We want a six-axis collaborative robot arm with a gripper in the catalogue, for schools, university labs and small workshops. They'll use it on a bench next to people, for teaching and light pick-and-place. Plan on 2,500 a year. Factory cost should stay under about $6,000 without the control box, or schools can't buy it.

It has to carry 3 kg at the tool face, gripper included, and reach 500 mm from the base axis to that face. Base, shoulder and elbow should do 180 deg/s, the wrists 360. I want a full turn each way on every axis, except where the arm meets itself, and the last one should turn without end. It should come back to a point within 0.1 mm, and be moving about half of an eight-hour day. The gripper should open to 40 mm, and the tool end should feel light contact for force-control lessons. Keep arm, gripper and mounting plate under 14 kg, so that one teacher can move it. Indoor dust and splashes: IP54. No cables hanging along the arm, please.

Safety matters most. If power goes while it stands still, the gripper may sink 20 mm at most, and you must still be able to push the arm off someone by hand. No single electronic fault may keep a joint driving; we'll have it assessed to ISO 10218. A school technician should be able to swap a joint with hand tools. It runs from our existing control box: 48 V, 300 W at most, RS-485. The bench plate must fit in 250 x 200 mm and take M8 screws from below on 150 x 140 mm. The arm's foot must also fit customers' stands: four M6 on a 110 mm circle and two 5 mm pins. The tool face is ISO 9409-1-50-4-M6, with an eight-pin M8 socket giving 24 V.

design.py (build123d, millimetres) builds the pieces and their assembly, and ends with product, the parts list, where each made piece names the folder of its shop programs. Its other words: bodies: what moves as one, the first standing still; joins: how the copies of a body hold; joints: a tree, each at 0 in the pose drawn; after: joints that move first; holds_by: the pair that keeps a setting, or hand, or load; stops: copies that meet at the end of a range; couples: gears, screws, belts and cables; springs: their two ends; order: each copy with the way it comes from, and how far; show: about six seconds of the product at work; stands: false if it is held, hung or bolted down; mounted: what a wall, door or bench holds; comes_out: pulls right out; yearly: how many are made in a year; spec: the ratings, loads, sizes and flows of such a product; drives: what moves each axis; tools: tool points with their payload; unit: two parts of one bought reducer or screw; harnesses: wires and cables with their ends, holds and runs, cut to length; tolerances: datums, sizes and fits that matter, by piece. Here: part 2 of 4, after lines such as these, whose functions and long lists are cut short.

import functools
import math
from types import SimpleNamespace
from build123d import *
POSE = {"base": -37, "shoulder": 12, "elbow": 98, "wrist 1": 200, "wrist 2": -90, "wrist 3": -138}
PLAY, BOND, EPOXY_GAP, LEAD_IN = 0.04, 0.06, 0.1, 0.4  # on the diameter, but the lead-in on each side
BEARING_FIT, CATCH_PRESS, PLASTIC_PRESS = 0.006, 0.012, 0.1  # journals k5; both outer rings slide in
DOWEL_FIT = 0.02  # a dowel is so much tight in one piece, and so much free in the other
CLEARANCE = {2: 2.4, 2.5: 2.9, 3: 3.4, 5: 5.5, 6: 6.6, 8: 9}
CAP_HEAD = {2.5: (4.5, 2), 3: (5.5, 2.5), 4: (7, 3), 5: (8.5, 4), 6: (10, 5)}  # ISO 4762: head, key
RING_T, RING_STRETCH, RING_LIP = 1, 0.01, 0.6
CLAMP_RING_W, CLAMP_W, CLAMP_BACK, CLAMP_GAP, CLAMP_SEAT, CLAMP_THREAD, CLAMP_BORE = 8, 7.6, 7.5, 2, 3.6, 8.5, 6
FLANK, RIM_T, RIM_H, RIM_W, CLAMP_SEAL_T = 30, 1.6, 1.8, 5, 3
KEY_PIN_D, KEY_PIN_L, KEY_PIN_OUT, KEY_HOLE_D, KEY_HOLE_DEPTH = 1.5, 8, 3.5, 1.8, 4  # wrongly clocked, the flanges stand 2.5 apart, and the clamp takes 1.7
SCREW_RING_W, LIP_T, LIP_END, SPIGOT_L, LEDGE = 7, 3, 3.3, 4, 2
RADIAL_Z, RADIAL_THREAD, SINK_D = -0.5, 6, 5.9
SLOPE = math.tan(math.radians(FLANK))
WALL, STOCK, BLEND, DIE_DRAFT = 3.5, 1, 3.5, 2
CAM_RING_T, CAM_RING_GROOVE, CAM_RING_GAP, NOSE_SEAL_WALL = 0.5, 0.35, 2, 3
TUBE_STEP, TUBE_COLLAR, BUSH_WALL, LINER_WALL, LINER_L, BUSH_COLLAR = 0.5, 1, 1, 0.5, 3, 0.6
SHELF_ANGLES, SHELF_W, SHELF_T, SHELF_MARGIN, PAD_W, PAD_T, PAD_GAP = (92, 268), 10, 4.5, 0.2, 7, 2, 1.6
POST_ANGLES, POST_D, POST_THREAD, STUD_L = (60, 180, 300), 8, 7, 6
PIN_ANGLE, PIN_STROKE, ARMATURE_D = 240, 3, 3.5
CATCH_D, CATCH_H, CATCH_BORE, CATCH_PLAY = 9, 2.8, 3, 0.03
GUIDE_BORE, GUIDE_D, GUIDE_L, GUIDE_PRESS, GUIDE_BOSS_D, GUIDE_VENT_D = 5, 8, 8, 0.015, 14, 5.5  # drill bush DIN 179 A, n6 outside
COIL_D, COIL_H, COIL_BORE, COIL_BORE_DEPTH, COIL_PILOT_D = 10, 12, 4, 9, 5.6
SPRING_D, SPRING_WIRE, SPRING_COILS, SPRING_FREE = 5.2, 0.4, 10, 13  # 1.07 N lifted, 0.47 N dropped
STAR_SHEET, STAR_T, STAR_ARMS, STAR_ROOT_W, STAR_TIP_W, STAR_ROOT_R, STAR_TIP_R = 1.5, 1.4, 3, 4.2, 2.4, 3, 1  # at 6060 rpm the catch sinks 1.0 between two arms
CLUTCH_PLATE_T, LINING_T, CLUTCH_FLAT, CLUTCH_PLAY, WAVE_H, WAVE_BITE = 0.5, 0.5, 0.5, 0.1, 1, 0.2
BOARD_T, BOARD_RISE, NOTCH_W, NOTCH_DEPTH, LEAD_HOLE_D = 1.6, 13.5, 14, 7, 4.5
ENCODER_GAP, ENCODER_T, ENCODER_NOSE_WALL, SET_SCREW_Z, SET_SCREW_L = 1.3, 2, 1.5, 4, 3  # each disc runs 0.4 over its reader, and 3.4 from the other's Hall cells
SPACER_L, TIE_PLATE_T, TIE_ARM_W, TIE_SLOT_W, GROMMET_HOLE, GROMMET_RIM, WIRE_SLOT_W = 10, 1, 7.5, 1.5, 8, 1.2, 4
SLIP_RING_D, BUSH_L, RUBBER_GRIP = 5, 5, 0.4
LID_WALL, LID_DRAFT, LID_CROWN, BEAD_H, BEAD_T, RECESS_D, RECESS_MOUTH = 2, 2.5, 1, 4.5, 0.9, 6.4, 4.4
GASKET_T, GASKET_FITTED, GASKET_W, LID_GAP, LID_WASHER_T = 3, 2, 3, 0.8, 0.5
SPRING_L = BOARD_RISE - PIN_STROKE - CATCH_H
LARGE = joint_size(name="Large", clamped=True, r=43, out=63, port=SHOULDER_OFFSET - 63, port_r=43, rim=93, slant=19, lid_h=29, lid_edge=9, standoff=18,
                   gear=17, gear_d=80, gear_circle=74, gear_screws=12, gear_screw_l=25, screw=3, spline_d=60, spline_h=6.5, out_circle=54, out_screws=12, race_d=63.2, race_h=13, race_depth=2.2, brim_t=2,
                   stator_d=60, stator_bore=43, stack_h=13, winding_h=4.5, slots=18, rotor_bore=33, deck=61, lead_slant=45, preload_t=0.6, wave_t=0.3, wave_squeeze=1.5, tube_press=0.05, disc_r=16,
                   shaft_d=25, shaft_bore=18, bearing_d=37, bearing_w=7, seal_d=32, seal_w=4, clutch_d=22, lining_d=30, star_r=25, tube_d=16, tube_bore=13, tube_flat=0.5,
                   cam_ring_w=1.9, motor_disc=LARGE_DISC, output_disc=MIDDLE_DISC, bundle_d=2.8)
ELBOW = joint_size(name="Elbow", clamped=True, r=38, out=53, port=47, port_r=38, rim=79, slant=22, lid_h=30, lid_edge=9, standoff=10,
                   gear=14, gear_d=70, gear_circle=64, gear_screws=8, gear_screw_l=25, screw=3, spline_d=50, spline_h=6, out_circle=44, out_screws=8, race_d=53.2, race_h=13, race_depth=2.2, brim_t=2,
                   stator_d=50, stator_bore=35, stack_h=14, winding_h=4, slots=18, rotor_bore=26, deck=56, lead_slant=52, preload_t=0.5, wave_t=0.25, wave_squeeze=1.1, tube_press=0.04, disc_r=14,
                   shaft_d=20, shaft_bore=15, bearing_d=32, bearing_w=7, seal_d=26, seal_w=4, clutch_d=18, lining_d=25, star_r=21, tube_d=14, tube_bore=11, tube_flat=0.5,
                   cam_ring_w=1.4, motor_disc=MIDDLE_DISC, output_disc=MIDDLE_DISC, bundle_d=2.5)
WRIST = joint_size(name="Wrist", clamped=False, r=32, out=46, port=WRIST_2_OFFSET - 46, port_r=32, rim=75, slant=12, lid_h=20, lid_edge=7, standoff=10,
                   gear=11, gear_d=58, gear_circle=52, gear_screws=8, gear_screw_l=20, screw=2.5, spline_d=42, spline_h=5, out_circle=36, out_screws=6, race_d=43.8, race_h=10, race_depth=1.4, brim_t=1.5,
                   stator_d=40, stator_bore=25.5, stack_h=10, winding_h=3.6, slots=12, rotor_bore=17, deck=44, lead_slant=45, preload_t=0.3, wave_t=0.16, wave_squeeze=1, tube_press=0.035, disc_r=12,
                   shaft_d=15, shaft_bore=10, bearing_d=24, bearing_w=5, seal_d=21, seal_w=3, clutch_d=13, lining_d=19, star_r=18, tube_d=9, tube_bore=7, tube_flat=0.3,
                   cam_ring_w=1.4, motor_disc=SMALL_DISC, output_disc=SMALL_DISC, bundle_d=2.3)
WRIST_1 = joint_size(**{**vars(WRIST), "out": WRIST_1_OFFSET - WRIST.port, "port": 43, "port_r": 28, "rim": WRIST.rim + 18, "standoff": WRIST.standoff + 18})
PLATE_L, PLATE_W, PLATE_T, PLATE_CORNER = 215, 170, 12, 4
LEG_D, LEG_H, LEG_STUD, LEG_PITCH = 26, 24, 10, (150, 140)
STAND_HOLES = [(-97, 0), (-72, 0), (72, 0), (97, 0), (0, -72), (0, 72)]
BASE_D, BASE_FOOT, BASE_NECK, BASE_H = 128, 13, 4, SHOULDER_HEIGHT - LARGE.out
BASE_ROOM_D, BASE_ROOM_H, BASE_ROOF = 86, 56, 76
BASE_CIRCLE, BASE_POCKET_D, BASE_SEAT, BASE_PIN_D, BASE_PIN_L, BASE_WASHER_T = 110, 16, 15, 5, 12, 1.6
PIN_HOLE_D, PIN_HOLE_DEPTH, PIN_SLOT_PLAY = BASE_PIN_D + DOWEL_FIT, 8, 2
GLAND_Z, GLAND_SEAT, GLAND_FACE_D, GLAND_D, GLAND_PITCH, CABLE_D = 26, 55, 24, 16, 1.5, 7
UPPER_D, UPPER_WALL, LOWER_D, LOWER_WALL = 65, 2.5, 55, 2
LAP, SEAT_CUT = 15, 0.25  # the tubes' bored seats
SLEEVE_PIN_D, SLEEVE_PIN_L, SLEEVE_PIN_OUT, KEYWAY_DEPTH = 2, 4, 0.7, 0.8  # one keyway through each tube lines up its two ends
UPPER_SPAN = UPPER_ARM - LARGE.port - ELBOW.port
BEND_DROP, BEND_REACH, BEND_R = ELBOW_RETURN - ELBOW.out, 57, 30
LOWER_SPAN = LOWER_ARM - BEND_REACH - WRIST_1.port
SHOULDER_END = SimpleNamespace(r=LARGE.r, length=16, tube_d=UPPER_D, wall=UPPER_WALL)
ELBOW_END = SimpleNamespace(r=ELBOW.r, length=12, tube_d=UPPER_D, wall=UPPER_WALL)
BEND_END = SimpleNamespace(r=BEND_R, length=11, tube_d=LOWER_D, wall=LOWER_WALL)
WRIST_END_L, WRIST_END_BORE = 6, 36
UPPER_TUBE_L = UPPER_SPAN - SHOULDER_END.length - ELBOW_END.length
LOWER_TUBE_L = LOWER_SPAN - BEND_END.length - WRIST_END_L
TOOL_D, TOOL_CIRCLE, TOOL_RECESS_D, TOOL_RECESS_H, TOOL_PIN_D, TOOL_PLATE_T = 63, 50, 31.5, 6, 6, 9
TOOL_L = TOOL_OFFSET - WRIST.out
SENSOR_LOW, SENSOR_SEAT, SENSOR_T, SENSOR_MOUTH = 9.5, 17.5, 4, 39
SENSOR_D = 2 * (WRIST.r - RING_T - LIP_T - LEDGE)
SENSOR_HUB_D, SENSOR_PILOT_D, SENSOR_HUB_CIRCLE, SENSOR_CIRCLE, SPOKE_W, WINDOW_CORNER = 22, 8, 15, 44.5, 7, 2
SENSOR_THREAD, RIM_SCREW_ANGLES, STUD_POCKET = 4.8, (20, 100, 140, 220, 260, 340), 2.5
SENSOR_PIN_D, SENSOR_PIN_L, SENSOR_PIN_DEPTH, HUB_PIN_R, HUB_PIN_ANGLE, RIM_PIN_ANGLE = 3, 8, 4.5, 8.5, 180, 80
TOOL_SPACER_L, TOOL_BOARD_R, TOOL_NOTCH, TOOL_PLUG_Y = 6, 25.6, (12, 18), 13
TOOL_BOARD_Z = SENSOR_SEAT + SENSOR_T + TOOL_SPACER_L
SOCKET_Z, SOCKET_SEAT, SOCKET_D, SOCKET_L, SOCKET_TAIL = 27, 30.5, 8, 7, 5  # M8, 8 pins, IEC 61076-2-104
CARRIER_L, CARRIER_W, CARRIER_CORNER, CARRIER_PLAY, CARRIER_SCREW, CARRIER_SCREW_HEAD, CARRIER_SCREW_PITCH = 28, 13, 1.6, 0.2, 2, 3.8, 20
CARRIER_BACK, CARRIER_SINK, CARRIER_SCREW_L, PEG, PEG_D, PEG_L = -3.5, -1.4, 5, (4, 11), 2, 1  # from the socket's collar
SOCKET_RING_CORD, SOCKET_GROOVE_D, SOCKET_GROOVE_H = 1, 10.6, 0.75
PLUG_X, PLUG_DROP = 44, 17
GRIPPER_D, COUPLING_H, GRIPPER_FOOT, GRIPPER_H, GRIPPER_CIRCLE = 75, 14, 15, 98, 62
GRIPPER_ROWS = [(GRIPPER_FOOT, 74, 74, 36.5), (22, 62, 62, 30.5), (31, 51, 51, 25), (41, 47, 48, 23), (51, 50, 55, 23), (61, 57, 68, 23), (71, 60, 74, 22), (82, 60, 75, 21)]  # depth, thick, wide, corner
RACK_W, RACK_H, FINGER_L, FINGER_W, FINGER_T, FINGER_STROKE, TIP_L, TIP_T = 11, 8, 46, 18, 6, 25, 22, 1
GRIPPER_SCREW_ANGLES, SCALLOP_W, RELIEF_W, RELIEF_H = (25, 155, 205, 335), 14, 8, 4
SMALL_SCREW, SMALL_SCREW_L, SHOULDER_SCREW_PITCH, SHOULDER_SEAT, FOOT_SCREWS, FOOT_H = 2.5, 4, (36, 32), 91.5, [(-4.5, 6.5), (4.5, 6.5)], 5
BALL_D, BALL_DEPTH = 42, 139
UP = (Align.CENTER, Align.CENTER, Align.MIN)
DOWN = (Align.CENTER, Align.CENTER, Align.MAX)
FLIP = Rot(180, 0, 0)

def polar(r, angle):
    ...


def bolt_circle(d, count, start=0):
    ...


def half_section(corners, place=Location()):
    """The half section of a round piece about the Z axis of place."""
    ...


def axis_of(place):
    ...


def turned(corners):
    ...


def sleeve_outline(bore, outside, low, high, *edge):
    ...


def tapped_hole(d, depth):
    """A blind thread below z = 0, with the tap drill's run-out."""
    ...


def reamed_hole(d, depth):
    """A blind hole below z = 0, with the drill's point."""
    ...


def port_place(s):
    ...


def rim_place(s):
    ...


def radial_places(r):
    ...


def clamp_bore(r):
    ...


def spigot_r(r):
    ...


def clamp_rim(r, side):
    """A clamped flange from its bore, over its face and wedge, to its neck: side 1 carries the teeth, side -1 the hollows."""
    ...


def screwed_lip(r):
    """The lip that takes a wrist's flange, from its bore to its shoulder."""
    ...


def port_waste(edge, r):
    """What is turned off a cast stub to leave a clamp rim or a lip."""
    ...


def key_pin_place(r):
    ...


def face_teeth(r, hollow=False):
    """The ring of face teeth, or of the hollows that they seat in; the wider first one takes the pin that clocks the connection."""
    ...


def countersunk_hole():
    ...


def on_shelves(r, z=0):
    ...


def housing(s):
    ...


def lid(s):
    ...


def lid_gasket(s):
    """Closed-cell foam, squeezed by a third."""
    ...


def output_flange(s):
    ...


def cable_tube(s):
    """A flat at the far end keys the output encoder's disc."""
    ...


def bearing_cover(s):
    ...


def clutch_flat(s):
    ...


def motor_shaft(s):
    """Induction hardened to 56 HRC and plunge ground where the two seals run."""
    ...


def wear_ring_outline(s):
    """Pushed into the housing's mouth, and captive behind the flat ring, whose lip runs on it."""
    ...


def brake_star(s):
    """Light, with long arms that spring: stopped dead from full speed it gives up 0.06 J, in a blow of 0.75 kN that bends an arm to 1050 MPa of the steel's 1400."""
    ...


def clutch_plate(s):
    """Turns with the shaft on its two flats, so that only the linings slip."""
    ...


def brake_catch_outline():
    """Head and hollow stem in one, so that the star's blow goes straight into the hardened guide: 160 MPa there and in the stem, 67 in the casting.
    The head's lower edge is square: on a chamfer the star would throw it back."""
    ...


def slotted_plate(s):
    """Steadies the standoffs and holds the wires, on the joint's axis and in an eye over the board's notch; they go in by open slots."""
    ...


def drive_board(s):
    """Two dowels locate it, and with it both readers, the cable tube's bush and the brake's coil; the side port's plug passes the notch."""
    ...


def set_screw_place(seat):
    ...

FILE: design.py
def grommet(hole, bore):
    r, rim, t, top = hole / 2, hole / 2 + GROMMET_RIM, TIE_PLATE_T, TIE_PLATE_T + GROMMET_RIM
    return turned([(bore / 2, -GROMMET_RIM, 0.5), (rim, -GROMMET_RIM, 0.5), (rim, 0), (r, 0), (r, t), (rim, t), (rim, top, 0.5), (bore / 2, top, 0.5)])


def make_brake_coil():
    """Its pilot centres it in the board. Only the catch's stem is guided; the armature has 0.25 all round in here, and a 0.1 shim on the pole lets it go."""
    bore, pilot = COIL_BORE / 2, COIL_PILOT_D / 2
    return turned([(bore, -BOARD_T), (pilot, -BOARD_T, 0.2), (pilot, 0), (COIL_D / 2, 0), (COIL_D / 2, COIL_H, 0.5), (0, COIL_H), (0, COIL_BORE_DEPTH), (bore, COIL_BORE_DEPTH)])


def make_brake_pin():
    """The solenoid's soft armature; the catch is pressed on up to its shoulder."""
    r, seat, top = ARMATURE_D / 2, (CATCH_BORE + CATCH_PRESS) / 2, CATCH_H + SPRING_L + BOARD_T + COIL_BORE_DEPTH
    return turned([(0, 0), (seat, 0, 0.3), (seat, CATCH_H), (r, CATCH_H), (r, top, 0.1), (0, top)])


def make_brake_guide():
    return turned(sleeve_outline(GUIDE_BORE, GUIDE_D + GUIDE_PRESS, -GUIDE_L, 0, LEAD_IN))


def make_slip_ring_stator():
    r, shoulder = SLIP_RING_D / 2, TIE_PLATE_T + GROMMET_RIM
    return turned([(1.6, -GROMMET_RIM), (r, -GROMMET_RIM, 0.3), (r, shoulder), (4.5, shoulder), (4.5, 12, 0.5), (0, 12), (0, 9.2), (1.6, 9.2)])


def make_slip_ring_rotor():
    return turned([(0, -7), (SLIP_RING_D / 2, -7, 0.3), (SLIP_RING_D / 2, -1.4), (1.5, -1.4), (1.5, 9), (0, 9)])


def make_slip_ring_bush():
    """Turns the slip ring's rotor with the cable tube, and takes up their offset."""
    return turned(sleeve_outline(SLIP_RING_D - RUBBER_GRIP / 2, WRIST.tube_bore + RUBBER_GRIP, -7, BUSH_L - 7, 0.3))


# ==== Clamps and flat rings
def clamp_outline(r):
    rim, half = r - CLAMP_BACK, CLAMP_W / 2
    inner, root = rim - RIM_H + 0.3, rim + 0.4
    mouth, floor = RIM_T + (rim - inner) * SLOPE, RIM_T - (root - rim) * SLOPE
    return [(inner, -half), (r - RING_T, -half, 0.3), (r - RING_T, half, 0.3), (inner, half), (inner, mouth), (root, floor), (root, -floor), (inner, -mouth)]


def clamp_screw_y(r):
    return r - CLAMP_BACK + 3.1


def clamp_half(r):
    """Both halves are alike: a screw's seat at one end, its thread at the other. At 1.5 N m, 2.5 kN, the cheeks bear 330 MPa of the steel's 750."""
    with BuildPart() as part:
        revolve(half_section(clamp_outline(r), Rot(0, 0, 180)), Axis.Z)
        split(bisect_by=Plane.YZ.offset(CLAMP_GAP / 2), keep=Keep.TOP)
        with BuildSketch(Plane.YZ):
            with Locations((clamp_screw_y(r), 0)):
                Circle(CLEARANCE[3] / 2)
            with Locations((-clamp_screw_y(r), 0)):
                Circle(3 / 2)
        for side, floor in ((1, CLAMP_SEAT), (-1, CLAMP_THREAD)):
            with BuildSketch(Plane.YZ.offset(floor)):
                with Locations((side * (clamp_screw_y(r) + 2), 0)):
                    SlotCenterToCenter(4, CLAMP_BORE)
        extrude(amount=r, mode=Mode.SUBTRACT)
    return part.part


def make_clamp_seal():
    """Foam that shuts the gap between two halves, squeezed by a third; its origin is the screw's hole."""
    with BuildPart() as part:
        with BuildSketch():
            with Locations((0, 0.2)):
                RectangleRounded(CLAMP_W, CLAMP_BACK - RING_T - 0.1, 0.8)
            Circle(3 / 2, mode=Mode.SUBTRACT)
        extrude(amount=CLAMP_SEAL_T)
    return part.part


def flat_ring_outline(r, width):
    """A band with a lip on each edge, which presses on the shoulder or the wear ring beside it."""
    bore, half = (r - RING_T) * (1 - RING_STRETCH), width / 2
    upper = [(r + 0.2, half, 0.3), (r - 0.3, half), (r - 0.7, half + RING_LIP), (bore, half + RING_LIP)]
    return [(x, -z, *edge) for x, z, *edge in upper[::-1]] + upper


# ==== Plate and base
def make_mounting_plate():
    with BuildPart() as part:
        with BuildSketch():
            RectangleRounded(PLATE_L, PLATE_W, PLATE_CORNER)
        extrude(amount=PLATE_T)
        chamfer(part.edges().group_by(Axis.Z)[-1], LEAD_IN)
        with GridLocations(*LEG_PITCH, 2, 2):
            Hole(8 / 2)
        with Locations(STAND_HOLES):
            Hole(CLEARANCE[8] / 2)
        with PolarLocations(BASE_CIRCLE / 2, 4, 45):
            Hole(6 / 2)
        with PolarLocations(BASE_CIRCLE / 2, 2):
            Hole((BASE_PIN_D - DOWEL_FIT) / 2)
    return part.part


def base_outline():
    shoulder = BASE_H - CLAMP_RING_W / 2
    rim = [(r, z + BASE_H) for r, z in clamp_rim(LARGE.r, -1)]
    return [(BASE_ROOM_D / 2, 0), (BASE_D / 2, 0, 0.6), (BASE_D / 2, BASE_FOOT), (LARGE.r, shoulder - BASE_NECK), (LARGE.r, shoulder), *rim[::-1], (rim[0][0], BASE_ROOF), (BASE_ROOM_D / 2 - BASE_ROOM_H * math.tan(math.radians(DIE_DRAFT)), BASE_ROOM_H)]


GLAND_PLACE = Pos(0, GLAND_SEAT, GLAND_Z) * Rot(-90, 0, 0)


def make_base():
    with BuildPart() as part:
        revolve(half_section(base_outline()), Axis.Z)
        add(Pos(0, 0, BASE_H) * face_teeth(LARGE.r, hollow=True), mode=Mode.SUBTRACT)
        with BuildSketch(Plane.XY.offset(BASE_SEAT)):  # flutes for the four bolts
            with PolarLocations(BASE_CIRCLE / 2 + 6, 4, 45):
                SlotCenterToCenter(12, BASE_POCKET_D)
        extrude(amount=BASE_H, mode=Mode.SUBTRACT)
        with PolarLocations(BASE_CIRCLE / 2, 4, 45):
            Hole(CLEARANCE[6] / 2)
        with Locations((BASE_CIRCLE / 2, 0)):  # a hole for one pin, a slot for the other
            Hole(PIN_HOLE_D / 2, PIN_HOLE_DEPTH)
            with Locations((0, 0, PIN_HOLE_DEPTH)):
                Cone(BASE_PIN_D / 2 - 0.1, 0, 1.5, align=UP, mode=Mode.SUBTRACT)
        with BuildSketch():
            with Locations((-BASE_CIRCLE / 2, 0)):
                SlotCenterToCenter(PIN_SLOT_PLAY, PIN_HOLE_D)
        extrude(amount=PIN_HOLE_DEPTH, mode=Mode.SUBTRACT)
        with Locations(GLAND_PLACE):
            Cylinder(GLAND_FACE_D / 2, 12, align=UP, mode=Mode.SUBTRACT)
            Cylinder(GLAND_D / 2, 16, align=DOWN, mode=Mode.SUBTRACT)
    return part.part


# ==== Arms
def tube_end_outline(end):
    """A toothed flange that flares down to the tube, and a sleeve that is bonded into it."""
    rim, sleeve, shoulder = clamp_rim(end.r, 1), end.tube_d / 2 - end.wall + SEAT_CUT - EPOXY_GAP / 2, CLAMP_RING_W / 2
    return [*rim, (end.r - 0.2, shoulder), (end.r - 0.2, shoulder + 3, 0.8), (end.tube_d / 2, end.length - 1.5, 0.8), (end.tube_d / 2, end.length), (sleeve, end.length),
            (sleeve, end.length + LAP, LEAD_IN), (sleeve - 2.5, end.length + LAP, LEAD_IN), (sleeve - 2.5, end.length - 1), (rim[0][0], shoulder + 3)]


def sleeve_pin_place(end, angle=0):
    """The inner end of the dowel that runs in the tube's keyway."""
    return Rot(0, 0, angle) * Pos(end.tube_d / 2 - end.wall + SEAT_CUT + SLEEVE_PIN_OUT - SLEEVE_PIN_L, 0, end.length + LAP / 2) * Rot(0, 90, 0)


WRIST_END_PIN = sleeve_pin_place(SimpleNamespace(length=WRIST_END_L, tube_d=LOWER_D, wall=LOWER_WALL), 180)


def tube_end(end):
    with BuildPart() as part:
        revolve(half_section(tube_end_outline(end)), Axis.Z)
        add(face_teeth(end.r))
        with Locations(key_pin_place(end.r)):
            Cylinder(KEY_PIN_D / 2, KEY_PIN_L, align=UP, mode=Mode.SUBTRACT)
        with Locations(sleeve_pin_place(end)):
            Hole((SLEEVE_PIN_D - DOWEL_FIT) / 2, SLEEVE_PIN_L)
    return part.part


def wrist_end_outline():
    spigot, sleeve, shoulder = spigot_r(WRIST_1.port_r) - PLAY / 2, LOWER_D / 2 - LOWER_WALL + SEAT_CUT - EPOXY_GAP / 2, SCREW_RING_W / 2
    return [(WRIST_END_BORE / 2, -SPIGOT_L, LEAD_IN), (spigot, -SPIGOT_L, LEAD_IN), (spigot, shoulder), (LOWER_D / 2, shoulder), (LOWER_D / 2, WRIST_END_L), (sleeve, WRIST_END_L),
            (sleeve, WRIST_END_L + LAP, LEAD_IN), (sleeve - 2.5, WRIST_END_L + LAP, LEAD_IN), (sleeve - 2.5, WRIST_END_L + 3), (WRIST_END_BORE / 2, shoulder)]


def make_lower_wrist_end():
    with BuildPart() as part:
        revolve(half_section(wrist_end_outline()), Axis.Z)
        with Locations(radial_places(spigot_r(WRIST_1.port_r))):
            Hole(3 / 2, RADIAL_THREAD + 1)
        with Locations(WRIST_END_PIN):
            Hole((SLEEVE_PIN_D - DOWEL_FIT) / 2, SLEEVE_PIN_L)
    return part.part


def tube_outline(d, wall, length):
    """Drawn tube, bored at both ends to fit its sleeves."""
    bore = d / 2 - wall
    end = [(bore, LAP + 1.5), (bore + SEAT_CUT, LAP + 1), (bore + SEAT_CUT, 0, LEAD_IN), (d / 2, 0)]
    return end + [(r, length - z, *edge) for r, z, *edge in end[::-1]]


def keyway_floor(d, wall):
    return d / 2 - wall + SEAT_CUT + KEYWAY_DEPTH


def arm_tube(d, wall, length):
    with BuildPart() as part:
        revolve(half_section(tube_outline(d, wall, length)), Axis.Z)
        Box(keyway_floor(d, wall), SLEEVE_PIN_D + DOWEL_FIT, length, align=(Align.MIN, Align.CENTER, Align.MIN), mode=Mode.SUBTRACT)
    return part.part


BEND_PORT = Pos(BEND_REACH, 0, -BEND_DROP) * Rot(0, 90, 0)
BEND_ENDS = ((Location(), ELBOW.r), (BEND_PORT, BEND_R))


def bend_body(inset, back):
    """A quarter bend that narrows from the elbow's ring to the lower tube's, and ends short of both by back."""
    with BuildPart() as body:
        for angle in range(0, 91, 15):
            across, down = polar(1, angle)
            centre = ((BEND_REACH - back) * (1 - across), 0, -back - (BEND_DROP - back) * down)
            with BuildSketch(Plane(centre, x_dir=(across, 0, down), z_dir=(down, 0, -across))):
                Circle(ELBOW.r - (ELBOW.r - BEND_R) * (1 - across) - 0.2 - inset)
        loft()
    return body.part


def bend_skin():
    with BuildPart() as skin:
        add(bend_body(0, CLAMP_RING_W / 2 - STOCK))
        for place, r in BEND_ENDS:
            revolve(half_section(sleeve_outline(0, 2 * (r - CLAMP_BACK + STOCK), -CLAMP_RING_W / 2, STOCK), place), axis_of(place))
    return skin.part


def bend_core():
    with BuildPart() as core:
        add(bend_body(WALL + 0.5, CLAMP_RING_W / 2 - STOCK))
        for place, r in BEND_ENDS:
            split(bisect_by=Plane(place).offset(-CLAMP_RING_W), keep=Keep.BOTTOM)
        for place, r in BEND_ENDS:
            revolve(half_section(sleeve_outline(0, 2 * (clamp_bore(r) - STOCK), -9, 8), place), axis_of(place))
    return core.part


def make_elbow_counterpart():
    with BuildPart() as part:
        add(bend_skin())
        add(bend_core(), mode=Mode.SUBTRACT)
        for place, r in BEND_ENDS:
            revolve(half_section(port_waste(clamp_rim(r, -1), r), place), axis_of(place), mode=Mode.SUBTRACT)
            add(place * face_teeth(r, hollow=True), mode=Mode.SUBTRACT)
    return part.part


# ==== Tool flange with its force-torque sensor
SOCKET_PLACE = Pos(SOCKET_SEAT, 0, SOCKET_Z) * Rot(0, 90, 0)
CARRIER_SEAT = SOCKET_PLACE * Pos(0, 0, CARRIER_BACK)
CARRIER_SCREWS = bolt_circle(CARRIER_SCREW_PITCH, 2, 90)
O_RING_BORE, O_RING_CORD, O_RING_Z, O_GROOVE_D, O_GROOVE_W = 36, 1.5, 12.5, 36.5, 2
HUB_SCREWS, RIM_SCREWS = bolt_circle(SENSOR_HUB_CIRCLE, 6, 30), [polar(SENSOR_CIRCLE / 2, angle) for angle in RIM_SCREW_ANGLES]
HUB_PIN, RIM_PIN = polar(HUB_PIN_R, HUB_PIN_ANGLE), polar(SENSOR_CIRCLE / 2, RIM_PIN_ANGLE)  # they clock the tool plate and carry wrist 3's torque
SPACER_HOLES = bolt_circle(SENSOR_CIRCLE, len(POST_ANGLES), POST_ANGLES[0])


def sensor_housing_outline():
    lip = [(r, z + TOOL_L, *edge) for r, z, *edge in screwed_lip(WRIST.r)]
    return [(SENSOR_MOUTH / 2, SENSOR_LOW, 0.6), (TOOL_D / 2, SENSOR_LOW, 0.6), (TOOL_D / 2, lip[-1][1]), *lip[::-1], (SENSOR_D / 2, SENSOR_SEAT), (SENSOR_MOUTH / 2, SENSOR_SEAT)]


def carrier_pocket():
    with BuildSketch() as sketch:
        RectangleRounded(CARRIER_W + CARRIER_PLAY, CARRIER_L + CARRIER_PLAY, CARRIER_CORNER + CARRIER_PLAY / 2)
    return sketch.sketch


def make_sensor_housing():
    with BuildPart() as part:
        revolve(half_section(sensor_housing_outline()), Axis.Z)
        with Locations([Pos(0, 0, TOOL_L) * place for place in radial_places(WRIST.r - RING_T)]):
            add(countersunk_hole(), mode=Mode.SUBTRACT)
        with Locations((0, 0, SENSOR_SEAT)):  # all blind, so that none passes the O-ring by
            with Locations(RIM_SCREWS):
                add(tapped_hole(3, SENSOR_THREAD), mode=Mode.SUBTRACT)
            with Locations(SPACER_HOLES):
                add(turned([(0, 0.1), (CLEARANCE[3] / 2, 0.1), (CLEARANCE[3] / 2, -STUD_POCKET), (0, -STUD_POCKET - 1)]), mode=Mode.SUBTRACT)
            with Locations(RIM_PIN):
                add(reamed_hole(SENSOR_PIN_D - DOWEL_FIT, SENSOR_PIN_DEPTH), mode=Mode.SUBTRACT)
        extrude(CARRIER_SEAT * carrier_pocket(), SOCKET_L, dir=(1, 0, 0), mode=Mode.SUBTRACT)
        with Locations(CARRIER_SEAT):
            Cylinder((SOCKET_D + CARRIER_PLAY) / 2, SOCKET_TAIL, align=DOWN, mode=Mode.SUBTRACT)
            with Locations(CARRIER_SCREWS):
                Cylinder(CARRIER_SCREW / 2, CARRIER_SCREW_L, align=DOWN, mode=Mode.SUBTRACT)
            with Locations(PEG):
                Cylinder((PEG_D + CARRIER_PLAY) / 2, PEG_L + CARRIER_PLAY, align=DOWN, mode=Mode.SUBTRACT)
    return part.part


def make_socket_carrier():
    """Lies flush in the flange's side; its origin is the socket's. It is moulded round the socket, whose key the mould holds toward the tool face; a peg lets it in one way only."""
    with BuildPart() as part:
        with BuildSketch(Plane.XY.offset(CARRIER_BACK)):
            RectangleRounded(CARRIER_W, CARRIER_L, CARRIER_CORNER)
        extrude(amount=SOCKET_L, taper=1)
        with Locations((0, 0, -SOCKET_SEAT)):
            Cylinder(TOOL_D / 2, CARRIER_L, rotation=(0, 90, 0), mode=Mode.INTERSECT)
        with Locations((0, 0, CARRIER_BACK)):
            Cylinder(SOCKET_GROOVE_D / 2, SOCKET_GROOVE_H, align=UP, mode=Mode.SUBTRACT)
            with Locations(PEG):
                Cone(PEG_D / 2 - 0.1, PEG_D / 2, PEG_L, align=DOWN)
        head, hole = CARRIER_SCREW_HEAD / 2, CLEARANCE[CARRIER_SCREW] / 2
        with Locations([(x, y, CARRIER_SINK) for x, y in CARRIER_SCREWS]):
            add(turned([(0, 2), (head + 0.2, 2), (head + 0.1, 0.1), (hole, hole - head), (hole, -3), (0, -3)]), mode=Mode.SUBTRACT)
        add(make_tool_socket(), mode=Mode.SUBTRACT)
    return part.part


def sensor_element_outline():
    return sleeve_outline(SENSOR_PILOT_D, SENSOR_D - 0.15, 0, SENSOR_T, LEAD_IN)


def make_sensor_element():
    """Three spokes carry the tool's hub and bend under its load."""
    with BuildSketch() as windows:
        Circle(SENSOR_MOUTH / 2 - 0.5)
        Circle(SENSOR_HUB_D / 2, mode=Mode.SUBTRACT)
        with PolarLocations(SENSOR_HUB_D / 2, len(POST_ANGLES)):
            Rectangle(SENSOR_HUB_D, SPOKE_W, mode=Mode.SUBTRACT)
        fillet(windows.vertices(), WINDOW_CORNER)
    with BuildPart() as part:
        revolve(half_section(sensor_element_outline()), Axis.Z)
        extrude(windows.sketch, SENSOR_T, dir=(0, 0, 1), mode=Mode.SUBTRACT)
        with Locations(HUB_SCREWS + RIM_SCREWS):
            Hole(CLEARANCE[3] / 2)
        with Locations(SPACER_HOLES):
            Hole(3 / 2)
        with Locations(HUB_PIN, RIM_PIN):
            Hole((SENSOR_PIN_D + DOWEL_FIT) / 2)
    return part.part


def tool_plate_outline():
    boss, pilot, groove = SENSOR_MOUTH / 2 - 0.3, (SENSOR_PILOT_D - PLAY) / 2, (O_RING_Z - O_GROOVE_W / 2, O_RING_Z + O_GROOVE_W / 2)
    return [(0, TOOL_RECESS_H), (TOOL_RECESS_D / 2, TOOL_RECESS_H), (TOOL_RECESS_D / 2, 0, LEAD_IN), ((TOOL_D - PLAY) / 2, 0, 0.6), ((TOOL_D - PLAY) / 2, TOOL_PLATE_T, LEAD_IN), (boss, TOOL_PLATE_T),
            (boss, groove[0]), (O_GROOVE_D / 2, groove[0]), (O_GROOVE_D / 2, groove[1]), (boss, groove[1]), (boss, SENSOR_SEAT - 1, LEAD_IN),
            (SENSOR_HUB_D / 2, SENSOR_SEAT - 1), (SENSOR_HUB_D / 2, SENSOR_SEAT), (pilot, SENSOR_SEAT), (pilot, SENSOR_SEAT + 3, LEAD_IN), (0, SENSOR_SEAT + 3)]


def make_tool_plate():
    with BuildPart() as part:
        revolve(half_section(tool_plate_outline()), Axis.Z)
        with PolarLocations(TOOL_CIRCLE / 2, 4, 45):
            Hole(6 / 2)
        with Locations((TOOL_CIRCLE / 2, 0)):
            Hole(TOOL_PIN_D / 2)
        with Locations((0, 0, SENSOR_SEAT)):
            with Locations(HUB_SCREWS):
                add(tapped_hole(3, SENSOR_THREAD), mode=Mode.SUBTRACT)
            with Locations(HUB_PIN):
                add(reamed_hole(SENSOR_PIN_D - DOWEL_FIT, SENSOR_PIN_DEPTH), mode=Mode.SUBTRACT)
    return part.part


def make_tool_board():
    with BuildPart() as part:
        with BuildSketch():
            Circle(TOOL_BOARD_R)
            with Locations((TOOL_BOARD_R, 0)):
                RectangleRounded(2 * TOOL_NOTCH[0], TOOL_NOTCH[1], 3, mode=Mode.SUBTRACT)
            with PolarLocations(SENSOR_CIRCLE / 2, len(POST_ANGLES), POST_ANGLES[0]):
                Circle(1.6, mode=Mode.SUBTRACT)
        extrude(amount=BOARD_T)
    return part.part


def make_gauge_foil():
    """One foil with a strain gauge bridge over each spoke."""
    with BuildPart() as part:
        with BuildSketch():
            Circle(4)
            with PolarLocations(8, len(POST_ANGLES)):
                Rectangle(10, 1.4)
            with PolarLocations(15, len(POST_ANGLES)):
                Rectangle(8, SPOKE_W - 1)
        extrude(amount=0.3)
    return part.part


def make_tool_socket():
    """Two flats behind the collar lock it in the carrier."""
    r = SOCKET_D / 2
    with BuildPart() as part:
        revolve(half_section([(0, -SOCKET_TAIL), (r, -SOCKET_TAIL, 0.3), (r, 0), (r + 1, 0), (r + 1, 2, 0.3), (r, 2), (r, SOCKET_L, 0.3), (0, SOCKET_L)]), Axis.Z)
        with PolarLocations(r - 0.5, 2):
            Box(1, SOCKET_D, 1.5, align=(Align.MIN, Align.CENTER, Align.MAX), mode=Mode.SUBTRACT)
    return part.part


# ==== Gripper
def make_tool_plug():
    """Angled M8 plug; its origin is the socket's."""
    with BuildPart() as part:
        revolve(half_section([(SOCKET_D / 2, 2.2), (5, 2.2), (5, 8), (4.5, 8), (4.5, PLUG_X - SOCKET_SEAT + 4.5, 1.5), (0, PLUG_X - SOCKET_SEAT + 4.5), (0, SOCKET_L), (SOCKET_D / 2, SOCKET_L)]), Axis.Z)
        with Locations(Pos(0, 0, PLUG_X - SOCKET_SEAT) * Rot(0, 90, 0)):
            Cone(4.2, 3, PLUG_DROP, align=UP)
    return part.part

def make_gripper_coupling():
    with BuildPart() as part:
        revolve(half_section([(0, -COUPLING_H), (GRIPPER_D / 2, -COUPLING_H, 0.5), (GRIPPER_D / 2, 3, 1), (TOOL_D / 2, 3, LEAD_IN), (TOOL_D / 2, 0), (0, 0)]), Axis.Z)
        with Locations(Pos(0, 0, -COUPLING_H) * FLIP):
            with PolarLocations(TOOL_CIRCLE / 2, 4, 45):
                CounterBoreHole(CLEARANCE[6] / 2, 5.5, COUPLING_H - 4)
            with Locations(GRIPPER_SCREWS):
                Hole(5 / 2, 10)
        with Locations((TOOL_CIRCLE / 2, 0)):
            Hole((TOOL_PIN_D - DOWEL_FIT) / 2, 6)
    return part.part


GRIPPER_SCREWS = [polar(GRIPPER_CIRCLE / 2, angle) for angle in GRIPPER_SCREW_ANGLES]
LAMP_PLACE = Pos(GRIPPER_D / 2, 0, 8) * Rot(0, 90, 0)


def make_gripper_body():
    with BuildPart() as part:
        for depth, thick, wide, corner in GRIPPER_ROWS:
            with BuildSketch(Plane.XY.offset(depth)):
                RectangleRounded(thick, wide, corner)
        loft()
        for depth, thick, wide, corner in (GRIPPER_ROWS[-1], (GRIPPER_H - 6, 40, 74, 12), (GRIPPER_H, 31, 72, 5)):
            with BuildSketch(Plane.XY.offset(depth)):
                RectangleRounded(thick, wide, corner)
        loft(ruled=True)
        revolve(half_section([(0, 0), (GRIPPER_D / 2, 0, 0.5), (GRIPPER_D / 2, GRIPPER_FOOT), (0, GRIPPER_FOOT)]), Axis.Z)
        with BuildSketch(Plane.XY.offset(GRIPPER_FOOT - 3)):  # scallops for the four screws
            with Locations([Rot(0, 0, angle) * Pos(GRIPPER_CIRCLE / 2 + 5, 0) for angle in GRIPPER_SCREW_ANGLES]):
                SlotCenterToCenter(8, SCALLOP_W)
        extrude(amount=28, mode=Mode.SUBTRACT)
        with Locations(GRIPPER_SCREWS):
            Cylinder(CLEARANCE[5] / 2, GRIPPER_FOOT, align=UP, mode=Mode.SUBTRACT)
        with Locations((0, 0, SHOULDER_SEAT)):  # two sunk screws in each shoulder
            with GridLocations(*SHOULDER_SCREW_PITCH, 2, 2):
                Cylinder(SMALL_SCREW + 0.2, GRIPPER_H - SHOULDER_SEAT, align=UP, mode=Mode.SUBTRACT)
                Cylinder(SMALL_SCREW / 2, SMALL_SCREW_L, align=DOWN, mode=Mode.SUBTRACT)
        with Locations((0, 0, GRIPPER_H)):  # the racks' guide, and the relief under it
            Box(2 * RACK_W + 0.6, GRIPPER_D + 2, RACK_H + 0.1, align=DOWN, mode=Mode.SUBTRACT)
            Box(RELIEF_W, GRIPPER_D + 2, RACK_H + RELIEF_H, align=DOWN, mode=Mode.SUBTRACT)
        with Locations((0, 0, GRIPPER_H - RACK_H + 1.5)):
            Box(2 * RACK_W + 3.6, GRIPPER_D + 2, 3.2, mode=Mode.SUBTRACT)
        with Locations(Plane.YZ.offset(30), Plane.YZ.offset(-30)):  # threads for accessories
            with Locations((-9, 77), (9, 77)):
                Cylinder(2, 10, mode=Mode.SUBTRACT)
        with Locations(LAMP_PLACE):
            Cylinder(2.5, 6, mode=Mode.SUBTRACT)
    return part.part


def make_gripper_finger():
    """A rack with its cranked finger; the tip grips at y = 0."""
    knee = GRIPPER_H + FINGER_L - TIP_L
    with BuildPart() as part:
        with BuildSketch(Plane.XZ.offset(-15)):
            with Locations((0.2, GRIPPER_H - RACK_H)):
                Rectangle(RACK_W, RACK_H, align=Align.MIN)
                Rectangle(RACK_W + 1.5, 3, align=Align.MIN)
        extrude(amount=48)
        with Locations((0.2, 4, GRIPPER_H)):
            Box(FINGER_W / 2 - 0.2, 11, 0.5, align=Align.MIN)
        with BuildSketch(Plane.YZ):
            Polygon((4, GRIPPER_H + 0.5), (15, GRIPPER_H + 0.5), (15, knee - 10), (TIP_T + FINGER_T, knee), (TIP_T + FINGER_T, knee + TIP_L), (TIP_T, knee + TIP_L),
                    (TIP_T, knee - 2), (9, knee - 12), (9, GRIPPER_H + FOOT_H), (4, GRIPPER_H + FOOT_H), align=None)
        extrude(amount=FINGER_W / 2, both=True)
        with Locations([(x, y, GRIPPER_H + FOOT_H) for x, y in FOOT_SCREWS]):
            Cylinder(SMALL_SCREW / 2, SMALL_SCREW_L, align=DOWN, mode=Mode.SUBTRACT)
    return part.part


def make_finger_tip():
    with BuildPart() as part:
        with Locations((0, TIP_T + FINGER_T / 2, GRIPPER_H + FINGER_L - TIP_L)):
            Box(FINGER_W + 2 * TIP_T, FINGER_T + 2 * TIP_T, TIP_L + TIP_T, align=UP)
            fillet(part.edges().group_by(Axis.Z)[-1] + part.edges().filter_by(Axis.Z), TIP_T)
            Box(FINGER_W, FINGER_T, TIP_L, align=UP, mode=Mode.SUBTRACT)
    return part.part


def make_ball():
    with BuildPart() as part:
        Sphere(BALL_D / 2)
        Sphere(BALL_D / 2 - 1.2, mode=Mode.SUBTRACT)
        with Locations([Rot(0, 0, turn + start) * Rot(0, tilt, 0) for tilt, start in ((30, 0), (70, 45)) for turn in range(0, 360, 90)]):
            Cylinder(3, BALL_D + 2, mode=Mode.SUBTRACT)
    return part.part


# ==== Standard parts
@functools.cache
def cap_screw(d, length):
    head, key = CAP_HEAD[d]
    with BuildPart() as part:
        revolve(half_section([(0, -length), (d / 2, -length, 0.12 * d), (d / 2, 0), (head / 2, 0), (head / 2, d, 0.1 * d), (0, d)]), Axis.Z)
        with BuildSketch(Plane.XY.offset(d)):
            RegularPolygon(key / 2, 6, major_radius=False)
        extrude(amount=-0.55 * d, mode=Mode.SUBTRACT)
    return part.part


def button_screw(length):
    with BuildPart() as part:
        revolve(half_section([(0, -length), (1.5, -length, 0.35), (1.5, 0), (2.85, 0), (2.85, 0.3), (2.3, 1.1), (1.3, 1.65), (0, 1.65)]), Axis.Z)
        with BuildSketch(Plane.XY.offset(1.65)):
            RegularPolygon(1, 6, major_radius=False)
        extrude(amount=-1.1, mode=Mode.SUBTRACT)
    return part.part


def countersunk_screw(d, length, head, drive):
    with BuildPart() as part:
        revolve(half_section([(0, -length), (d / 2, -length, 0.12 * d), (d / 2, (d - head) / 2), (head / 2, 0), (0, 0)]), Axis.Z)
        with BuildSketch():
            RegularPolygon(drive / 2, 6)
        extrude(amount=-d / 3, mode=Mode.SUBTRACT)
    return part.part


def make_set_screw():
    with BuildPart() as part:
        revolve(half_section([(0, -SET_SCREW_L), (1.5, -SET_SCREW_L, 0.35), (1.5, 0), (0, 0)]), Axis.Z)
        with BuildSketch():
            RegularPolygon(1.5 / 2, 6, major_radius=False)
        extrude(amount=-1.2, mode=Mode.SUBTRACT)
    return part.part


def make_key_pin():
    with BuildPart() as part:
        revolve(half_section(sleeve_outline(KEY_PIN_D - 0.6, KEY_PIN_D, 0, KEY_PIN_L, 0.1)), Axis.Z)
        Box(0.2, KEY_PIN_D, KEY_PIN_L, align=(Align.CENTER, Align.MIN, Align.MIN), mode=Mode.SUBTRACT)
    return part.part


def standoff(length):
    with BuildPart() as part:
        with BuildSketch():
            RegularPolygon(5.5 / 2, 6, major_radius=False, rotation=30)
        extrude(amount=length)
        Cylinder(3 / 2, STUD_L, align=DOWN)
        with Locations((0, 0, length)):
            Hole(3 / 2, min(7, length - 1))
    return part.part


def make_cable_gland():
    with BuildPart() as part:
        revolve(half_section([(CABLE_D / 2, -8), (GLAND_D / 2, -8), (GLAND_D / 2, 5.5), (9.4, 5.5), (9.4, 22, 3), (CABLE_D / 2, 22)]), Axis.Z)
        with BuildSketch(Plane.XY, Plane.XY.offset(6), Plane.XY.offset(9.5)):
            RegularPolygon(9.5, 6, major_radius=False)
            Circle(CABLE_D / 2, mode=Mode.SUBTRACT)
        extrude(amount=3.5)
    return part.part


def make_stand_post():
    return turned([(0, 14), (4, 14), (4, 0), (LEG_D / 2, 0, 1), (LEG_D / 2, LEG_H, 1), (4, LEG_H), (4, LEG_H + LEG_STUD, 0.8), (0, LEG_H + LEG_STUD)])


def dowel(d, length):
    return turned([(0, 0), (d / 2, 0, d / 10), (d / 2, length, d / 10), (0, length)])


def o_ring(middle_d, cord):
    with BuildPart() as part:
        Torus(middle_d / 2, cord / 2)
    return part.part


# ==== The made pieces that come in several sizes
def make_large_housing():
    return housing(LARGE)


def make_elbow_housing():
    return housing(ELBOW)


def make_wrist_housing():
    return housing(WRIST)


def make_long_wrist_housing():
    return housing(WRIST_1)


def make_large_lid():
    return lid(LARGE)


def make_elbow_lid():
    return lid(ELBOW)


def make_wrist_lid():
    return lid(WRIST)


def make_large_lid_gasket():
    return lid_gasket(LARGE)


def make_elbow_lid_gasket():
    return lid_gasket(ELBOW)


def make_wrist_lid_gasket():
    return lid_gasket(WRIST)


def make_large_output_flange():
    return output_flange(LARGE)


def make_elbow_output_flange():
    return output_flange(ELBOW)


def make_wrist_output_flange():
    return output_flange(WRIST)


def make_large_cable_tube():
    return cable_tube(LARGE)


def make_elbow_cable_tube():
    return cable_tube(ELBOW)


def make_wrist_cable_tube():
    return cable_tube(WRIST)


def make_large_bearing_cover():
    return bearing_cover(LARGE)


def make_elbow_bearing_cover():
    return bearing_cover(ELBOW)


def make_wrist_bearing_cover():
    return bearing_cover(WRIST)


def make_large_motor_shaft():
    return motor_shaft(LARGE)


def make_elbow_motor_shaft():
    return motor_shaft(ELBOW)


def make_wrist_motor_shaft():
    return motor_shaft(WRIST)


def make_large_wear_ring():
    return turned(wear_ring_outline(LARGE))


def make_elbow_wear_ring():
    return turned(wear_ring_outline(ELBOW))


def make_wrist_wear_ring():
    return turned(wear_ring_outline(WRIST))


def make_large_brake_star():
    return brake_star(LARGE)


def make_elbow_brake_star():
    return brake_star(ELBOW)


def make_wrist_brake_star():
    return brake_star(WRIST)


def make_large_clutch_plate():
    return clutch_plate(LARGE)


def make_elbow_clutch_plate():
    return clutch_plate(ELBOW)


def make_wrist_clutch_plate():
    return clutch_plate(WRIST)


def make_large_slotted_plate():
    return slotted_plate(LARGE)


def make_elbow_slotted_plate():
    return slotted_plate(ELBOW)


def make_wrist_slotted_plate():
    return slotted_plate(WRIST)


def make_large_drive_board():
    return drive_board(LARGE)


def make_elbow_drive_board():
    return drive_board(ELBOW)


def make_wrist_drive_board():
    return drive_board(WRIST)


def make_large_clamp_half():
    return clamp_half(LARGE.r)


def make_elbow_clamp_half():
    return clamp_half(ELBOW.r)


def make_small_clamp_half():
    return clamp_half(BEND_R)


def make_large_flat_ring():
    return turned(flat_ring_outline(LARGE.r, CLAMP_RING_W))


def make_elbow_flat_ring():
    return turned(flat_ring_outline(ELBOW.r, CLAMP_RING_W))


def make_small_flat_ring():
    return turned(flat_ring_outline(BEND_R, CLAMP_RING_W))


def make_tube_flat_ring():
    return turned(flat_ring_outline(WRIST_1.port_r, SCREW_RING_W))


def make_wrist_flat_ring():
    return turned(flat_ring_outline(WRIST.r, SCREW_RING_W))


def make_upper_tube():
    return arm_tube(UPPER_D, UPPER_WALL, UPPER_TUBE_L)


def make_lower_tube():
    return arm_tube(LOWER_D, LOWER_WALL, LOWER_TUBE_L)


def make_upper_shoulder_end():
    return tube_end(SHOULDER_END)


def make_upper_elbow_end():
    return tube_end(ELBOW_END)


def make_lower_elbow_end():
    return tube_end(BEND_END)


def make_brake_catch():
    return turned(brake_catch_outline())


def make_brake_spring():
    return turned(sleeve_outline(SPRING_D - 2 * SPRING_WIRE, SPRING_D, 0, SPRING_L))


# ==== Where everything stands
PLATE = Pos(0, 0, LEG_H)
BASE = PLATE * Pos(0, 0, PLATE_T)
BASE_TOP = BASE * Pos(0, 0, BASE_H)
HOUSING_1 = BASE_TOP * Rot(0, 0, POSE["base"])
OUTPUT_2 = HOUSING_1 * port_place(LARGE)
HOUSING_2 = OUTPUT_2 * Rot(0, 0, 180 + POSE["shoulder"])
UPPER_START = HOUSING_2 * port_place(LARGE)
UPPER_END = UPPER_START * Pos(0, 0, UPPER_SPAN) * FLIP
HOUSING_3 = UPPER_END * port_place(ELBOW).inverse()
OUTPUT_3 = HOUSING_3 * Rot(0, 0, 180 + POSE["elbow"])
LOWER_START = OUTPUT_3 * BEND_PORT
LOWER_END = LOWER_START * Pos(0, 0, LOWER_SPAN) * Rot(0, 180, 0)
HOUSING_4 = LOWER_END * port_place(WRIST_1).inverse()
OUTPUT_4 = HOUSING_4 * Rot(0, 0, POSE["wrist 1"])
HOUSING_5 = OUTPUT_4 * port_place(WRIST).inverse()
OUTPUT_5 = HOUSING_5 * Rot(0, 0, POSE["wrist 2"])
HOUSING_6 = OUTPUT_5 * port_place(WRIST).inverse()
OUTPUT_6 = HOUSING_6 * Rot(0, 0, POSE["wrist 3"])
TOOL = OUTPUT_6 * Pos(0, 0, -TOOL_L)
GRIPPER = TOOL * Pos(0, 0, -COUPLING_H) * FLIP
FINGERS = [GRIPPER * Rot(0, 0, turn) * Pos(0, BALL_D / 2 - 0.1, 0) for turn in (0, 180)]


def joint(name, size, housing_place, output_place, housing_body, output_body, rated, peak, speed, phase_amps):
    return SimpleNamespace(name=name, size=size, place=housing_place, output=output_place, body=housing_body, output_body=output_body, rated=rated, peak=peak, speed=speed, amps=phase_amps)


LINKS = ["base", "shoulder link", "upper arm", "lower arm", "wrist 2 link", "wrist 3 link", "tool"]
# Rated is the lesser of the motor through its gear and the gear's limit for mean torque; peak is the controller's limit.
JOINTS = J1, J2, J3, J4, J5, J6 = [
    joint("base", LARGE, HOUSING_1, BASE_TOP, LINKS[1], LINKS[0], 39, 54, 180, 5.5),
    joint("shoulder", LARGE, HOUSING_2, OUTPUT_2, LINKS[2], LINKS[1], 39, 54, 180, 5.5),
    joint("elbow", ELBOW, HOUSING_3, OUTPUT_3, LINKS[2], LINKS[3], 11, 28, 180, 3),
    joint("wrist 1", WRIST_1, HOUSING_4, OUTPUT_4, LINKS[3], LINKS[4], 8.8, 9, 360, 2),
    joint("wrist 2", WRIST, HOUSING_5, OUTPUT_5, LINKS[4], LINKS[5], 8.8, 9, 360, 2),
    joint("wrist 3", WRIST, HOUSING_6, OUTPUT_6, LINKS[5], LINKS[6], 8.8, 9, 360, 2),
]

# Each connection: its flat ring, radius, parting plane and link
CLAMPED = [("Large", LARGE.r, BASE_TOP, LINKS[0]), ("Large", LARGE.r, OUTPUT_2, LINKS[1]), ("Large", LARGE.r, UPPER_START, LINKS[2]),
           ("Elbow", ELBOW.r, UPPER_END, LINKS[2]), ("Elbow", ELBOW.r, OUTPUT_3, LINKS[3]), ("Small", BEND_R, LOWER_START, LINKS[3])]
SCREWED = [("Tube", WRIST_1.port_r, LOWER_END, LINKS[3]), ("Wrist", WRIST.r, OUTPUT_4, LINKS[4]), ("Wrist", WRIST.r, OUTPUT_5, LINKS[5]), ("Wrist", WRIST.r, OUTPUT_6, LINKS[6])]

PLACES, BODIES = {}, {link: [] for link in LINKS}


def fit(piece, body, *places):
    """Notes where copies of a piece stand and what carries them, and gives their names."""
    first = len(PLACES.setdefault(piece, [])) + 1
    PLACES[piece] += places
    names = [f"{piece}-{first + k}" for k in range(len(places))]
    BODIES.setdefault(body, []).extend(names)
    return names


def fit_joint(j):
    s = j.size
    at = lambda *heights: [Pos(0, 0, z) for z in heights]
    posts = lambda z: [Rot(0, 0, angle) * Pos(s.post_r, 0, z) for angle in POST_ANGLES]
    pin = lambda z: [Pos(*polar(s.pin_r, PIN_ANGLE), z)]
    screws = lambda d, count, z: [Pos(x, y, z) * FLIP for x, y in bolt_circle(d, count)]
    shelf = lambda z: on_shelves(s.post_r, s.board_low - PAD_GAP + z)
    # a key reaches the motor encoder's screw by the side port; the output encoder's over the low side of the rim, or by the port of the long housing
    tube = Rot(0, 0, 0 if s is WRIST_1 else 180)
    motor_disc, output_disc = Pos(0, 0, s.shaft_top) * FLIP, tube * Pos(0, 0, s.board_top + ENCODER_GAP)
    held = {"housing": at(0), "wear ring": at(0), "stator": at(0), "winding": [Pos(0, 0, s.stack_top), Pos(0, 0, s.stack_low) * FLIP], "preload washer": at(s.deck + s.bearing_w),
            "bearing outer ring": at(s.front_bearing, s.deck), "bearing cover": at(0), "lip seal": at(s.seal_low), "flexspline": at(0), "roller outer ring": at(0),
            "gear screw": screws(s.gear_circle, s.gear_screws, s.race_low), "Board pin": shelf(-SHELF_T), "Thermal pad": shelf(0), "drive board": at(s.board_low), "tube bush": at(s.board_top),
            "Brake guide": pin(s.hub_top), "Brake coil": pin(s.board_top), "Brake spring": pin(s.board_low - SPRING_L), "Board spacer": posts(s.board_top), "slotted plate": at(s.plate_low),
            **dict.fromkeys(("Slip ring grommet", "Slip ring stator") if j is J6 else ("grommet",), at(s.plate_low)), "port grommet": [Pos(s.post_r, 0, s.plate_low)],
            "lid standoff": posts(s.plate_low + TIE_PLATE_T), "lid gasket": [rim_place(s)], "lid": at(s.rim), "Lid washer": posts(s.lid_seat + LID_WALL), "Lid screw": posts(s.lid_seat + LID_WALL + LID_WASHER_T)}
    spinning = {"motor shaft": at(0), "rotor": at(0), "bearing inner ring": at(s.front_bearing, s.deck), "wave generator": at(0), "cam ring": at(s.cam_low - CAM_RING_T),
                "clutch plate": at(s.hub_top, s.wave_low - CLUTCH_PLATE_T, s.wave_low + WAVE_H), "friction washer": at(s.star_low - LINING_T, s.star_low + STAR_T),
                "clutch spring": at(s.wave_low), "circlip": at(s.clutch_top), "motor encoder ring": [motor_disc], "Motor encoder screw": [motor_disc * set_screw_place(clutch_flat(s))]}
    turning = {"circular spline": at(0), "roller inner ring": at(0), "output flange": at(0), "nose seal": [Pos(0, 0, s.flange_top) * FLIP],
               "tube liner": [Pos(0, 0, -SPIGOT_L - TUBE_COLLAR) * FLIP], "output screw": screws(s.out_circle, s.out_screws, s.head_seat),
               **dict.fromkeys(("Slip ring rotor", "Slip ring bush") if j is J6 else (), at(s.plate_low))}
    on_the_tube = {"cable tube": [tube], "output encoder ring": [output_disc], "Output encoder screw": [output_disc * set_screw_place((s.tube_d - PLAY) / 2)]}
    j.parts = {}
    for roles, body, frame in ((held, j.body, j.place), (spinning, f"{j.name} rotor", j.place), (turning, j.output_body, j.output), (on_the_tube, j.output_body, j.place),
                               ({"brake star": at(s.star_low)}, f"{j.name} brake star", j.place), (dict.fromkeys(("Brake pin", "Brake catch"), pin(s.hub_top + PIN_STROKE)), f"{j.name} brake pin", j.place)):
        for role, places in roles.items():
            size = "Long wrist" if s is WRIST_1 and role in ("housing", "lid standoff") else s.name
            j.parts[role.lower()] = fit(role if role[0].isupper() else f"{size} {role}", body, *(frame * place for place in places))


def fit_clamp(size, r, place, body):
    halves = [place, place * Rot(0, 0, 180)]
    return SimpleNamespace(place=place, halves=fit(f"{size} clamp half", body, *halves), ring=fit(f"{size} flat ring", body, place), pin=fit("Key pin", body, place * key_pin_place(r)),
                           seals=fit("Clamp seal", body, *(half * Pos(-CLAMP_SEAL_T / 2, clamp_screw_y(r), 0) * Rot(0, 90, 0) for half in halves)),
                           screws=fit("Clamp screw", body, *(half * Pos(CLAMP_SEAT, clamp_screw_y(r), 0) * Rot(0, 90, 0) for half in halves)))


def fit_screws(size, r, place, body):
    return SimpleNamespace(place=place, halves=[], seals=[], ring=fit(f"{size} flat ring", body, place), screws=fit("Radial screw", body, *(place * screw for screw in radial_places(r - RING_T - 0.2))))


for each in JOINTS:
    fit_joint(each)
CONNECTIONS = [fit_clamp(*row) for row in CLAMPED] + [fit_screws(*row) for row in SCREWED]
fit("Mounting plate", "base", PLATE)
fit("Stand post", "base", *GridLocations(*LEG_PITCH, 2, 2))
fit("Base", "base", BASE)
fit("Base pin", "base", *(BASE * Pos(x, y, -BASE_PIN_L / 2) for x, y in bolt_circle(BASE_CIRCLE, 2)))
fit("Base washer", "base", *(BASE * Pos(x, y, BASE_SEAT) for x, y in bolt_circle(BASE_CIRCLE, 4, 45)))
fit("Base bolt", "base", *(place * Pos(0, 0, BASE_WASHER_T) for place in PLACES["Base washer"]))
fit("Cable gland", "base", BASE * GLAND_PLACE)
fit("Upper shoulder end", "upper arm", UPPER_START)
fit("Upper tube", "upper arm", UPPER_START * Pos(0, 0, SHOULDER_END.length))
fit("Upper elbow end", "upper arm", UPPER_END)
fit("Elbow counterpart", "lower arm", OUTPUT_3)
fit("Lower elbow end", "lower arm", LOWER_START)
fit("Lower tube", "lower arm", LOWER_START * Pos(0, 0, BEND_END.length))
fit("Lower wrist end", "lower arm", LOWER_END)
SLEEVE_PINS = {"Upper shoulder end-1": fit("Sleeve pin", "upper arm", UPPER_START * sleeve_pin_place(SHOULDER_END)), "Upper elbow end-1": fit("Sleeve pin", "upper arm", UPPER_END * sleeve_pin_place(ELBOW_END)),
               "Lower elbow end-1": fit("Sleeve pin", "lower arm", LOWER_START * sleeve_pin_place(BEND_END)), "Lower wrist end-1": fit("Sleeve pin", "lower arm", LOWER_END * WRIST_END_PIN)}
TOOTHED = [*J1.parts["output flange"], *J2.parts["output flange"], "Upper shoulder end-1", "Upper elbow end-1", *J3.parts["output flange"], "Lower elbow end-1"]
KEY_PINS = {flange: c.pin for flange, c in zip(TOOTHED, CONNECTIONS)}
SENSOR_POSTS = [TOOL * Rot(0, 0, angle) * Pos(SENSOR_CIRCLE / 2, 0, 0) for angle in POST_ANGLES]
fit("Sensor housing", "tool", TOOL)
fit("Sensor element", "tool", TOOL * Pos(0, 0, SENSOR_SEAT))
fit("Gauge foil", "tool", TOOL * Pos(0, 0, SENSOR_SEAT + SENSOR_T))
fit("Sensor screw", "tool", *(TOOL * Pos(x, y, SENSOR_SEAT + SENSOR_T) for x, y in HUB_SCREWS + RIM_SCREWS))
fit("Sensor pin", "tool", *(TOOL * Pos(x, y, SENSOR_SEAT - SENSOR_PIN_DEPTH) for x, y in (HUB_PIN, RIM_PIN)))
fit("Tool plate", "tool", TOOL)
fit("Sensor O-ring", "tool", TOOL * Pos(0, 0, O_RING_Z))
fit("Tool board spacer", "tool", *(post * Pos(0, 0, SENSOR_SEAT + SENSOR_T) for post in SENSOR_POSTS))
fit("Tool board", "tool", TOOL * Pos(0, 0, TOOL_BOARD_Z))
fit("Tool board screw", "tool", *(post * Pos(0, 0, TOOL_BOARD_Z + BOARD_T) for post in SENSOR_POSTS))
fit("Tool socket", "tool", TOOL * SOCKET_PLACE)
fit("Socket carrier", "tool", TOOL * SOCKET_PLACE)
fit("Socket O-ring", "tool", TOOL * CARRIER_SEAT * Pos(0, 0, SOCKET_GROOVE_H / 2))
fit("Carrier screw", "tool", *(TOOL * SOCKET_PLACE * Pos(x, y, CARRIER_SINK) for x, y in CARRIER_SCREWS))
fit("Tool plug", "tool", TOOL * SOCKET_PLACE)
fit("Tool pin", "tool", TOOL * Pos(TOOL_CIRCLE / 2, 0, -6))
fit("Gripper coupling", "tool", TOOL)
fit("Coupling screw", "tool", *(TOOL * Pos(x, y, -4) * FLIP for x, y in bolt_circle(TOOL_CIRCLE, 4, 45)))
fit("Gripper body", "tool", GRIPPER)
fit("Gripper lamp", "tool", GRIPPER * LAMP_PLACE)
fit("Gripper screw", "tool", *(GRIPPER * Pos(x, y, GRIPPER_FOOT - 3) for x, y in GRIPPER_SCREWS))
fit("Gripper small screw", "tool", *(GRIPPER * Pos(0, 0, SHOULDER_SEAT) * place for place in GridLocations(*SHOULDER_SCREW_PITCH, 2, 2)))
for body, finger in zip(("left finger", "right finger"), FINGERS):
    fit("Gripper finger", body, finger)
    fit("Gripper small screw", body, *(finger * Pos(x, y, GRIPPER_H + FOOT_H) for x, y in FOOT_SCREWS))
    fit("Finger tip", body, finger)
fit("Ball", "ball", GRIPPER * Pos(0, 0, BALL_DEPTH))

# ==== Wiring
# Rail 48 V from the control box, fused there at 6 A, by the base cable. The box's brake chopper (52 V) stays on the arm's side of its stop contactors.
# Behind an open fuse a drive shorts its motor's phases from 53 V, and its suppressor diode holds the rail at about 60 V meanwhile.
# At a stop each joint's two processors miss the box's telegram. Either alone takes the torque away and drops the brake pin, even while moving joints feed the rail.
# The gland bonds the cable's screen to the base. The rail runs with the RS-485 pair from board to board: J2 of a drive board takes
# the wires on the axis, J1 those of the side port. The slow fuse F1 guards the thinner wires onward: 4 A at the elbow, 3 A at each wrist.
# J1 is a Nano-Fit 1x4. Behind a fuse J2 takes another plug, so that the two leads can't be swapped: Nano-Fit 2x2 at the elbow, JST XH at the wrists.
# Each drive board makes 12 V (0.2 A: gate drivers), 5 V (0.2 A: encoder readers) and from that 3.3 V (processors); J3 feeds its motor.
# The brake coil M1 hangs on the 48 V rail. One joint after another, the motor turns the star off the catch, and 0.67 A for 30 ms lift it; a duty of one sixth holds it with 0.9 W.
# The tool board makes 24 V (0.6 A, to the gripper by the M8 socket on J2) and 3.3 V (controller, strain gauges on J3); its 1 A fuse keeps an overload off the slip ring.
# Each bus is two twisted pairs without a jacket: RS-485 with a lay of 15 mm, power with 40. A wrist's full turn undoes one twist in eight and one in three.
# A grommet on each side of a joint grips them, closed with the joint at mid-range.
# Each bus is laid in its open joint or tube. Its crimped tail is fed into the next side port as that is offered up, and then gets its plug.
FUSED, TOOL_FEED = "+48V_OUT", "+48V_IN"
